**Kick-off: 24 kV plug-in bushing for gas-insulated switchgear**

Builders of ring main units need a bushing that takes one phase through the earthed steel wall of a gas-filled tank. A busbar is bolted to it inside, and a separable cable connector is plugged on outside. Each feeder uses three. Plan for 20,000 a year.

**Ratings**
- 24 kV, 630 A. Withstand 54 kV AC and 125 kV impulse, with partial discharge of 5 pC at most.
- Indoor use, -25 to +40 °C. Tank gas is 0.5 bar above the air outside, and none may leak along the bushing.
- 625 N sideways at the cable contact, and 50 N m of tightening torque at either thread.

**What it meets**
- Cable: EN 50181 interface C. The cone runs from 56 to 46 mm over 90 mm, within 0.2 mm and without seams, behind a 70 mm shoulder at least 11 mm long. The contact is 32 mm across and 1.5 mm proud, with an M16 thread usable for 25 mm.
- Busbar: an M12 bolt, 20 mm engaged.
- Tank: 3 mm wall, 74 mm hole, O-ring 85 x 4. The builder supplies a clamp ring with studs, on whichever side we ask.
- A ring current transformer, 72 mm bore and 70 mm long, sits on the bushing outside the wall.
- A voltage indicator needs at least 10 pF of coupling to the live phase and can be matched to more. Its lead and its voltage limiter each end in a lug under an M4 x 6 screw, reached from the air side.

**Limits**
- 310 mm overall, 90 mm of it inside the tank; 120 mm across; 3.3 kg.

We make medium-voltage insulators. No sheet-metal die may be dedicated to this product, and lathe work may take two chuckings at most.

The designer's answer:

## What the ratings ask

Service voltage to earth is 24/√3 = 13.9 kV. The side load acts 204 mm from the barrel's root, which lies 2 mm inside the wall's inner face, so the root sees 625 × 0.204 = 128 N m. The gas pushes the bushing outwards with about 290 N (0.05 MPa on an 86 mm circle).

Distances below run from the busbar face. The wall's inner face is at 79 mm, the cone starts at 189.5 and the cable face is at 281.

## Choices that fix the layout

| Choice | Taken | Alternative | Why the alternative loses |
|---|---|---|---|
| Insulation | Filled epoxy cast round the metal | Porcelain tube with a separate rod | Needs a gas seal between rod and tube, and a ground cone to hold 0.2 mm |
| | | Injection-moulded plastic | Resin is 42 mm thick radially at the collar; such a section sinks and forms voids |
| Collar | Inside the tank | Outside | Gas would lift it off its seal, and the tank end would have to pass the 74 mm hole |
| Rod | 25 mm with a 32 mm head | 32 mm throughout | Adds 0.5 kg, giving 3.4 kg, and cuts the gap to the screen from 12.5 to 9 mm |
| Screen length | 125 mm | 50 mm | Gives 16 pF, but stops at 106 mm and leaves most of the transformer's seat unscreened |

## Keeping the field out of the air gaps

The transformer leaves 1 mm of air round the 70 mm barrel. With no screen and an earthed transformer bore, the 54 kV test puts 54/(35 × (ln(35/12.5)/4 + ln(36/35))) = 5.4 kV/mm in that air, taking the resin's permittivity as 4. Air breaks down at about 3 kV/mm.

So a screen near earth potential lies in the resin from 56 to 181 mm. It covers the wall hole, the transformer's seat and the connector's mouth at 178.5 mm. Its bore is 50 mm. The field at the rod is then 13.9/(12.5 × ln 2) = 1.6 kV/mm, inside solid resin.

Both ends are rolled outwards into 4 mm beads, which put the cut edges behind the screen. Over the bead at the cable end 6 mm of resin remains to the barrel's surface.

A closed tube would split the resin into two layers joined only round its ends. Instead, 469 holes of 5.5 mm open about 65% of the pierced area, so resin runs through and locks the screen.

## Reading the voltage

Rod and screen form a capacitor of 2π × ε0 × 4/ln 2 = 0.32 pF/mm, or 40 pF over 125 mm. End fields bring it to an estimated 45 pF, to be tested. About 0.2 mA flows at 50 Hz.

Three brass terminals are soldered to the screen. Two lie 12 mm from the wall's inner face, 120° apart, for the indicator and the limiter. The third, 89 mm from that face, stays unwired and steadies the far end in the mould. All end in flats 0.5 mm below the barrel's round, so the barrel still slides through the wall and the transformer slides over it. From the two wired terminals' flats to the connector's 11 mm there is 81 mm of seat.

## Carrying 630 A

The M12 thread leaves 378 mm² of the 25 mm rod, or 1.7 A/mm². An M16 thread in the same rod would leave 290 mm² and 2.2 A/mm². The 32 mm head that the interface asks for raises this to 603 mm² and 1.0 A/mm². Loss over the whole rod is about 4 W (630² × 10 µΩ).

The copper stands 3 mm proud at the busbar and 1.5 mm at the cable, so the bolts clamp metal to metal and the resin takes no bolt force.

## Holding gas, torque and side load

Both threads are blind, with about 200 mm of solid copper between them. Two round grooves, 1 mm deep, key the rod in the resin. A knurled band from 14 to 32 mm takes the torque: 50 N m over 25 mm diameter and 18 mm length is 2.8 MPa.

The collar's groove is 3.1 mm deep and 5.5 mm wide. It squeezes the 4 mm O-ring by 22% and is 74% full. Gas presses the ring onto the groove's 86 mm inner wall. With a land each side and rounded edges, the collar comes to 109 mm.

Nothing centres the barrel in the wall hole, where it has 2 mm of play each way. A root radius standing on the seat would meet the hole's edge beyond 0.5 mm, and the collar couldn't squeeze its O-ring evenly. So the radius is sunk in a recess 2 mm deep and 3 mm wide, and the collar seats flat wherever the barrel stands in the hole.

At the barrel's root the resin alone, a 70 mm round less the rod, sees 128,000/33,100 = 3.9 MPa. The 1.5 mm root radius raises that locally, perhaps 2.6 times to 10 MPa, against some 70 MPa for filled epoxy.

## Pieces and how they are made

| Piece | Material | Process | What it asks of the shape |
|---|---|---|---|
| Insulating body | Cast epoxy, silica-filled | Pressure gelation | Rounded corners; the barrel's mould line, 70.4 mm across in the model, to be trimmed to 70 mm so that the mould's seal ring draws off |
| Conductor | Copper ETP | Drawn rod, one end upset cold, both ends finished on a lathe | A modest head with a gentle cone; holes drilled past the thread |
| Screen | Brass C260 | Turret-pierced with a standard 5.5 mm punch, rolled, seamed, beaded | Plain margins at the ends and seam; webs of about 0.9 mm in 0.4 mm sheet |
| Screen terminal (3) | Brass C360 | Turned; foot milled | A closed floor under the thread |

Turning the rod from 32 mm bar would cut away 0.66 kg each, 13 tonnes a year, so the head is upset. The turret needs no press die.

Gelling takes an estimated 20 minutes, or 6,700 mould hours a year, so two or three moulds are needed. Seamless sleeves form both ends and a seamless ring the seal face; only the barrel is split lengthwise. The joint ring near the cone is 11.5 mm behind the shoulder's edge, off the connector's seat.

No finished parts are bought. The O-ring, clamp, bolts and lug screws belong to the switchgear and the connector.

## From jig to test bay

1. Solder the terminals to the screen on a mandrel; wash off the flux.
2. Preheat the metal. Pass the mould's seal ring over the screen and screw the terminals to one mould half.
3. Pass the conductor through and hold it on threaded mandrels, which keep resin out of its threads.
4. Close, inject and gel. Remove the screws, halves and sleeves, trim the barrel's mould lines and draw off the ring.
5. Trim, buff the barrel, post-cure and cool slowly.
6. Clean the contacts, gauge cone and threads, and test every bushing electrically and for leaks.

## Check against the brief

| Target | Verdict |
|---|---|
| 20,000 a year | To be tested: two or three moulds are enough if the gel time holds |
| 630 A | 1.7 A/mm² in the M12 length; temperature rise to be tested |
| 54 kV, 125 kV impulse, 5 pC | To be tested. The path in the gas is about 70 mm from copper to collar edge, less what the clamp covers |
| -25 to +40 °C | To be tested for cracks round the metal |
| No gas leak | Squeeze is right wherever the barrel stands in the wall hole; blind holes are right; bond to be tested |
| 625 N | 3.9 MPa nominal; to be tested once the clamp force is settled |
| 50 N m | 2.8 MPa at the knurl; to be tested. The wall joint needs 5.6 kN of clamp force, not yet agreed with the builder |
| Interface C | Met in nominal sizes: cone, 70 mm shoulder, contact and M16 with 30 mm of full thread; 0.2 mm tolerance to be gauged |
| M12, 20 mm engaged | Met narrowly: tapped 25 mm deep, with about 20 mm of full thread |
| 3 mm wall, 74 mm hole, O-ring | Met: with the root radius sunk, the collar seats flat over the full 2 mm of play. Even then the hole's edge stays 4 mm inside the O-ring's groove (43 - 37 - 2) |
| Transformer 72 × 70 mm | Met: 81 mm clear, 70.4 mm over the mould line before trimming |
| At least 10 pF | Met by calculation: about 40 pF |
| Two M4 connections, air side | Met if a bottoming tap cuts the 5.5 mm thread; the screw reaches about 4.4 mm into it |
| 310 mm overall, 90 mm in the tank | Met: 281 and 79 mm |
| 120 mm across | Met: 109.4 mm over the mould line |
| 3.3 kg | Met: 2.9 kg |
| No dedicated sheet-metal die, two chuckings | Met: standard punch and a rolled bead; one chucking for each end of the rod, one for a terminal |

One trade-off that I accept, and two points that stay open:

- **Coupling.** It is above the 10 to 25 pF usual for such bushings, because the screen covers the transformer's seat. The indicator must be matched to it.
- **Open screen.** It would float at several kilovolts. One terminal must always carry the limiter or an earth link. No link is in the model: the builder must be asked to fit one once the barrel is through the wall, and to keep it on until the limiter is connected.
- **Clamp force.** Only friction stops the body turning in the wall. Taking 0.2 at 45 mm radius on the seat, 50 N m needs 5.6 kN. Tipping under 625 N needs 2.5 kN; the force that keeps the seat shut all round is still to be worked out. The builder must then be asked for a clamp ring inside the tank that gives the highest of these.

design.py (build123d, millimetres) builds the pieces and their assembly, and ends with product, the parts list, where each made piece names the folder of its shop programs. Its other words: joins: how the copies of a body hold; order: each copy with the way it comes from, and how far; stands: false if it is held, hung or bolted down; mounted: what a wall, door or bench holds; part_of: the larger machine; in_place: wound, tied or threaded where it sits; yearly: how many are made in a year; spec: the ratings, loads, sizes and flows of such a product.

FILE: design.py
"""24 kV 630 A plug-in bushing with outer cone C: a copper rod and a mesh screen, cast in epoxy."""
import math

from build123d import *


# Body, tank side; x runs along the axis from the busbar face
LENGTH = 281
NOSE_X, NOSE_D, NOSE_R = 3, 47, 5
FLARE_X, FLARE_D, FLARE_R = 27, 62, 2
COLLAR_X, COLLAR_D, COLLAR_R = 56, 109, 4
SEAT_X, SEAT_R = 79, 3  # the collar's rear face bears on the tank wall
# The radius between collar and barrel lies in a recess below the seat, so that the collar bears flat wherever the
# barrel stands in a wall hole of 74
ROOT_X, ROOT_D, ROOT_R = SEAT_X - 2, 76, 1.5
# Face groove for the tank's O-ring 85 x 4; the gas presses the ring inward, onto the groove's inner wall
SEAL_BORE, SEAL_W, SEAL_DEPTH = 86, 5.5, 3.1

# Body, air side: EN 50181 interface C
BARREL_D, CONE_BASE_D, CONE_TIP_D, CONE_LENGTH = 70, 56, 46, 90
CONTACT_PROUD = 1.5
TIP_X = LENGTH - CONTACT_PROUD
SHOULDER_X = TIP_X - CONE_LENGTH
EDGE_R = 1

# Traces of the mould: the joints of its seal ring and of its cone sleeve, and a round mark on the barrel
COLLAR_SEAM_X, BARREL_SEAM_X, SEAM_R = SEAT_X - 4.5, SHOULDER_X - 11.5, 0.2
MARK_X, MARK_D, MARK_W, MARK_DEPTH = 100, 12, 1.5, 0.2

# Conductor; a tapped hole is (thread, pitch, depth of tap, tap drill, depth of drill, countersink)
ROD_D, ROD_CHAMFER = 25, 0.5
HEAD_D, HEAD_LENGTH, HEAD_TAPER, HEAD_BLEND = 32, 40, 10, 10  # upset end, the contact of interface C
NECK_X = LENGTH - HEAD_LENGTH
GROOVE_XS, GROOVE_R, GROOVE_DEPTH, GROOVE_LIP = (38, 47), 3, 1, 2  # key the rod in the resin
ROD_KNURL = (14, 32)  # takes the bolts' torque, in thick resin and a weak field; blunted by the blasting, drawn plain
BUSBAR_HOLE = (12, 1.75, 25, 10.2, 31, 13)  # M12 for the busbar bolt
CABLE_HOLE = (16, 2, 35, 14, 41, 17)  # M16 of interface C, with 30 of full thread
DRILL_POINT = 140

# The screen keeps the field inside the resin from the collar, past the wall and the current transformer, to the
# cable connector. It feeds the voltage indicator (about 45 pF, 0.2 mA), and is earthed where none is fitted
SCREEN_X, SCREEN_LENGTH, SCREEN_BORE, SCREEN_T = COLLAR_X, 125, 50, 0.4
SCREEN_R = SCREEN_BORE / 2 + SCREEN_T
RIM_R, RIM_ARC = 2, 270  # both ends are rolled outward, so that their cut edges lie behind the screen
MESH_D, MESH_ROWS, MESH_PITCH, MESH_COLUMNS, MESH_ANGLE = 5.5, 21, 5.5, 45, 7.5
MESH_XS = [SCREEN_LENGTH / 2 + (k - MESH_ROWS // 2) * MESH_PITCH for k in range(MESH_ROWS)]
MESH_ANGLES = [(k - MESH_COLUMNS // 2) * MESH_ANGLE for k in range(MESH_COLUMNS)]  # from the underside; the seam lies on top

# Three terminals centre the screen in the mould, each soldered on an unpierced pad (x on the screen, angle). The two
# next to the wall take the indicator's lead and its voltage limiter or earth link. The far one stays unwired,
# so that the barrel is clear for the current transformer
TERMINAL_SPREAD = 60
PADS = [(MESH_XS[5], -TERMINAL_SPREAD), (MESH_XS[5], TERMINAL_SPREAD), (MESH_XS[-2], 0)]
FLAT_LENGTH, FLAT_DEPTH = 12, 0.5  # each terminal ends flush in a flat, below the barrel's round
TERMINAL_D, TERMINAL_LENGTH, TERMINAL_CHAMFER = 8, BARREL_D / 2 - FLAT_DEPTH - SCREEN_R, 0.3
TERMINAL_KNURL = (2, 7)
TERMINAL_HOLE = (4, 0.7, 5.5, 3.3, 7.6, 4.4)  # for an M4 x 6 screw with lug and washer
SADDLE_DEPTH = SCREEN_R - math.sqrt(SCREEN_R ** 2 - (TERMINAL_D / 2) ** 2)  # the foot is hollowed to the screen's round

# Every second place is pierced, so that the rows are staggered
MESH = [(x, a) for i, x in enumerate(MESH_XS) for j, a in enumerate(MESH_ANGLES) if (i + j) % 2 and (x, a) not in PADS]

AXIS_Z, ROLL = COLLAR_D / 2 + SEAM_R, 15


def on_screen(x, angle):
    """A place on the screen's outside, with z pointing outward."""
    return Rot(angle, 0, 0) * Location((x, 0, -SCREEN_R), (180, 0, 0))


SCREEN_PLACE = Pos(SCREEN_X, 0, 0)
TERMINAL_PLACES = [SCREEN_PLACE * on_screen(*pad) for pad in PADS]


def point_length(drill):
    return drill / 2 / math.tan(math.radians(DRILL_POINT / 2))


def tapped_hole(mouth, thread, pitch, depth, drill, drill_depth, countersink):
    """The room of a blind tapped hole that starts on the plane mouth and runs against its normal."""
    with BuildPart() as hole:
        with BuildSketch(Plane.XZ):
            Polygon((0, 0), (0, -drill_depth - point_length(drill)), (drill / 2, -drill_depth), (drill / 2, -depth),
                    (thread / 2, -depth), (thread / 2, (thread - countersink) / 2), (countersink / 2, 0), align=None)
        revolve(axis=Axis.Z)
    return mouth * hole.part


def make_conductor():
    with BuildPart() as rod:
        with BuildSketch() as section:
            Polygon((0, 0), (LENGTH, 0), (LENGTH, HEAD_D / 2), (NECK_X, HEAD_D / 2),
                    (NECK_X - HEAD_TAPER, ROD_D / 2), (0, ROD_D / 2), align=None)
            fillet(section.vertices().filter_by_position(Axis.X, NECK_X - HEAD_TAPER, NECK_X), HEAD_BLEND)
            with Locations(*[(x, ROD_D / 2 - GROOVE_DEPTH + GROOVE_R) for x in GROOVE_XS]):
                Circle(GROOVE_R, mode=Mode.SUBTRACT)
            fillet(section.vertices().filter_by_position(Axis.X, GROOVE_XS[0] - GROOVE_R, GROOVE_XS[-1] + GROOVE_R), GROOVE_LIP)
        revolve(axis=Axis.X)
        rims = rod.edges().filter_by(GeomType.CIRCLE).sort_by(Axis.X)
        chamfer([rims[0], rims[-1]], ROD_CHAMFER)
        add(tapped_hole(Plane.ZY, *BUSBAR_HOLE), mode=Mode.SUBTRACT)
        add(tapped_hole(Plane.YZ.offset(LENGTH), *CABLE_HOLE), mode=Mode.SUBTRACT)
    return rod.part


def mesh_tube(start, end):
    """The screen's pierced wall, before its ends are rolled."""
    with BuildPart() as tube:
        with BuildSketch(Plane.YZ.offset(start)):
            Circle(SCREEN_R)
            Circle(SCREEN_BORE / 2, mode=Mode.SUBTRACT)
        extrude(amount=end - start)
        with Locations(*[on_screen(x, a) for x, a in MESH]):
            Cylinder(MESH_D / 2, 4 * SCREEN_T, mode=Mode.SUBTRACT)
    return tube.part


def make_screen():
    wall = mesh_tube(RIM_R, SCREEN_LENGTH - RIM_R)
    with BuildPart() as screen:
        with BuildSketch():
            with BuildLine():
                CenterArc((RIM_R, SCREEN_BORE / 2 + RIM_R), RIM_R - SCREEN_T / 2, -90, -RIM_ARC)
            trace(line_width=SCREEN_T)
        revolve(axis=Axis.X)
        mirror(about=Plane.YZ.offset(SCREEN_LENGTH / 2))
        add(wall)
    return screen.part


def make_screen_terminal():
    with BuildPart() as terminal:
        with BuildSketch(Plane.XY.offset(TERMINAL_LENGTH)):
            Circle(TERMINAL_D / 2)
        extrude(amount=-TERMINAL_LENGTH - 2 * SADDLE_DEPTH)
        chamfer(terminal.edges().sort_by(Axis.Z)[-1], TERMINAL_CHAMFER)
        with Locations((0, 0, -SCREEN_R)):
            Cylinder(SCREEN_R, 2 * TERMINAL_D, rotation=(0, 90, 0), mode=Mode.SUBTRACT)
        add(tapped_hole(Plane.XY.offset(TERMINAL_LENGTH), *TERMINAL_HOLE), mode=Mode.SUBTRACT)
    return terminal.part


def inserts():
    """The metal pieces where they stand in the mould, the conductor first."""
    return [make_conductor(), *[place * make_screen_terminal() for place in TERMINAL_PLACES], SCREEN_PLACE * make_screen()]


def mould_mark():
    with BuildPart() as mark:
        with BuildSketch():
            Circle(MARK_D / 2)
            Circle(MARK_D / 2 - MARK_W, mode=Mode.SUBTRACT)
        extrude(amount=BARREL_D)
        Cylinder(BARREL_D / 2 - MARK_DEPTH, 2 * MARK_D, rotation=(0, 90, 0), mode=Mode.SUBTRACT)
    return Pos(MARK_X, 0, 0) * mark.part


def make_insulating_body():
    corners = [(TIP_X, CONE_TIP_D, EDGE_R), (SHOULDER_X, CONE_BASE_D, EDGE_R), (SHOULDER_X, BARREL_D, EDGE_R),
               (ROOT_X, BARREL_D, ROOT_R), (ROOT_X, ROOT_D, EDGE_R), (SEAT_X, ROOT_D, EDGE_R / 2),
               (SEAT_X, COLLAR_D, SEAT_R), (COLLAR_X, COLLAR_D, COLLAR_R),
               (FLARE_X, FLARE_D, FLARE_R), (NOSE_X, NOSE_D, NOSE_R)]
    rooms = [mould_mark(), *inserts()]
    with BuildPart() as body:
        with BuildSketch() as section:
            Polygon((NOSE_X, 0), (TIP_X, 0), *[(x, d / 2) for x, d, _ in corners], align=None)
            for x, d, radius in corners:
                fillet(section.vertices().sort_by_distance((x, d / 2))[0], radius)
            with Locations((SEAT_X, (SEAL_BORE + SEAL_W) / 2)):
                RectangleRounded(2 * SEAL_DEPTH, SEAL_W, EDGE_R / 2, mode=Mode.SUBTRACT)
            with Locations((COLLAR_SEAM_X, COLLAR_D / 2), (BARREL_SEAM_X, BARREL_D / 2)):
                Circle(SEAM_R)
        revolve(axis=Axis.X)
        with Locations(*[place * Pos(0, 0, TERMINAL_LENGTH + FLAT_DEPTH) for place in TERMINAL_PLACES]):
            Box(FLAT_LENGTH, BARREL_D, 2 * FLAT_DEPTH, mode=Mode.SUBTRACT)
        for room in rooms:
            add(room, mode=Mode.SUBTRACT)
    return body.solids().sort_by(SortBy.VOLUME)[-1]  # mandrels keep the resin out of the threads


if __name__ == "__main__":
    pose = Location((0, 0, AXIS_Z), (ROLL, 0, 0))
    terminal = make_screen_terminal()
    assembly = Compound(children=[
        pose * make_insulating_body(),  # Insulating body-1
        pose * make_conductor(),  # Conductor-1
        pose * SCREEN_PLACE * make_screen(),  # Screen-1
        *[pose * place * terminal for place in TERMINAL_PLACES],  # Screen terminal
    ])

TERMINALS = {f"Screen terminal-{k}": math.radians(ROLL + angle) for k, (_, angle) in enumerate(PADS, 1)}

product = {
    "name": "24 kV 630 A plug-in bushing, outer cone C",
    "yearly": 20000,
    "part_of": "gas-insulated switchgear",
    "pieces": {
        # Silica-filled epoxy, coloured through and glossy from the mould
        "Insulating body": {"folder": "insulating_body", "material": "cast epoxy", "finish": "#6b1c14 plastic"},
        "Conductor": {"folder": "conductor", "material": "copper ETP", "finish": "copper"},
        "Screen": {"folder": "screen", "material": "brass C260", "finish": "brass"},
        "Screen terminal": {"folder": "screen_terminal", "material": "brass C360", "finish": "brass"},
    },
    "joins": [*[[copy, "Screen-1", "solder"] for copy in TERMINALS],
              *[["Insulating body-1", copy, "overmould"] for copy in ["Conductor-1", "Screen-1", *TERMINALS]]],
    "order": [
        # The terminals are soldered in a jig, with the screen on a mandrel; then the flux is washed off
        {"put": ["Screen-1"]},
        *[{"put": [copy], "from": [0, math.sin(a), -math.cos(a)], "travel": 10} for copy, a in TERMINALS.items()],
        # Until the resin gels, three screws hold the screen in one half of the mould, and two mandrels the rod
        {"put": ["Conductor-1"], "from": [1, 0, 0], "travel": SHOULDER_X},
        {"put": ["Insulating body-1"], "in_place": "poured"},  # injected under pressure, then post-cured
    ],
    "stands": False,
    "mounted": ["Insulating body-1"],  # by its collar alone, under the switchgear's clamp ring
    "spec": {
        "size": [LENGTH, COLLAR_D, COLLAR_D], "grams": 2900,
        "volts": 24000, "amps": 630,  # between phases, and through the conductor alone
        "mates": [["Conductor-1", "M16"], ["Conductor-1", "M12"], ["Screen terminal-1", "M4"], ["Screen terminal-2", "M4"]],
        "loads": [{"on": "Conductor-1", "newtons": 625, "way": [0, 0, -1], "at": [LENGTH, 0, AXIS_Z]}],
    },
}
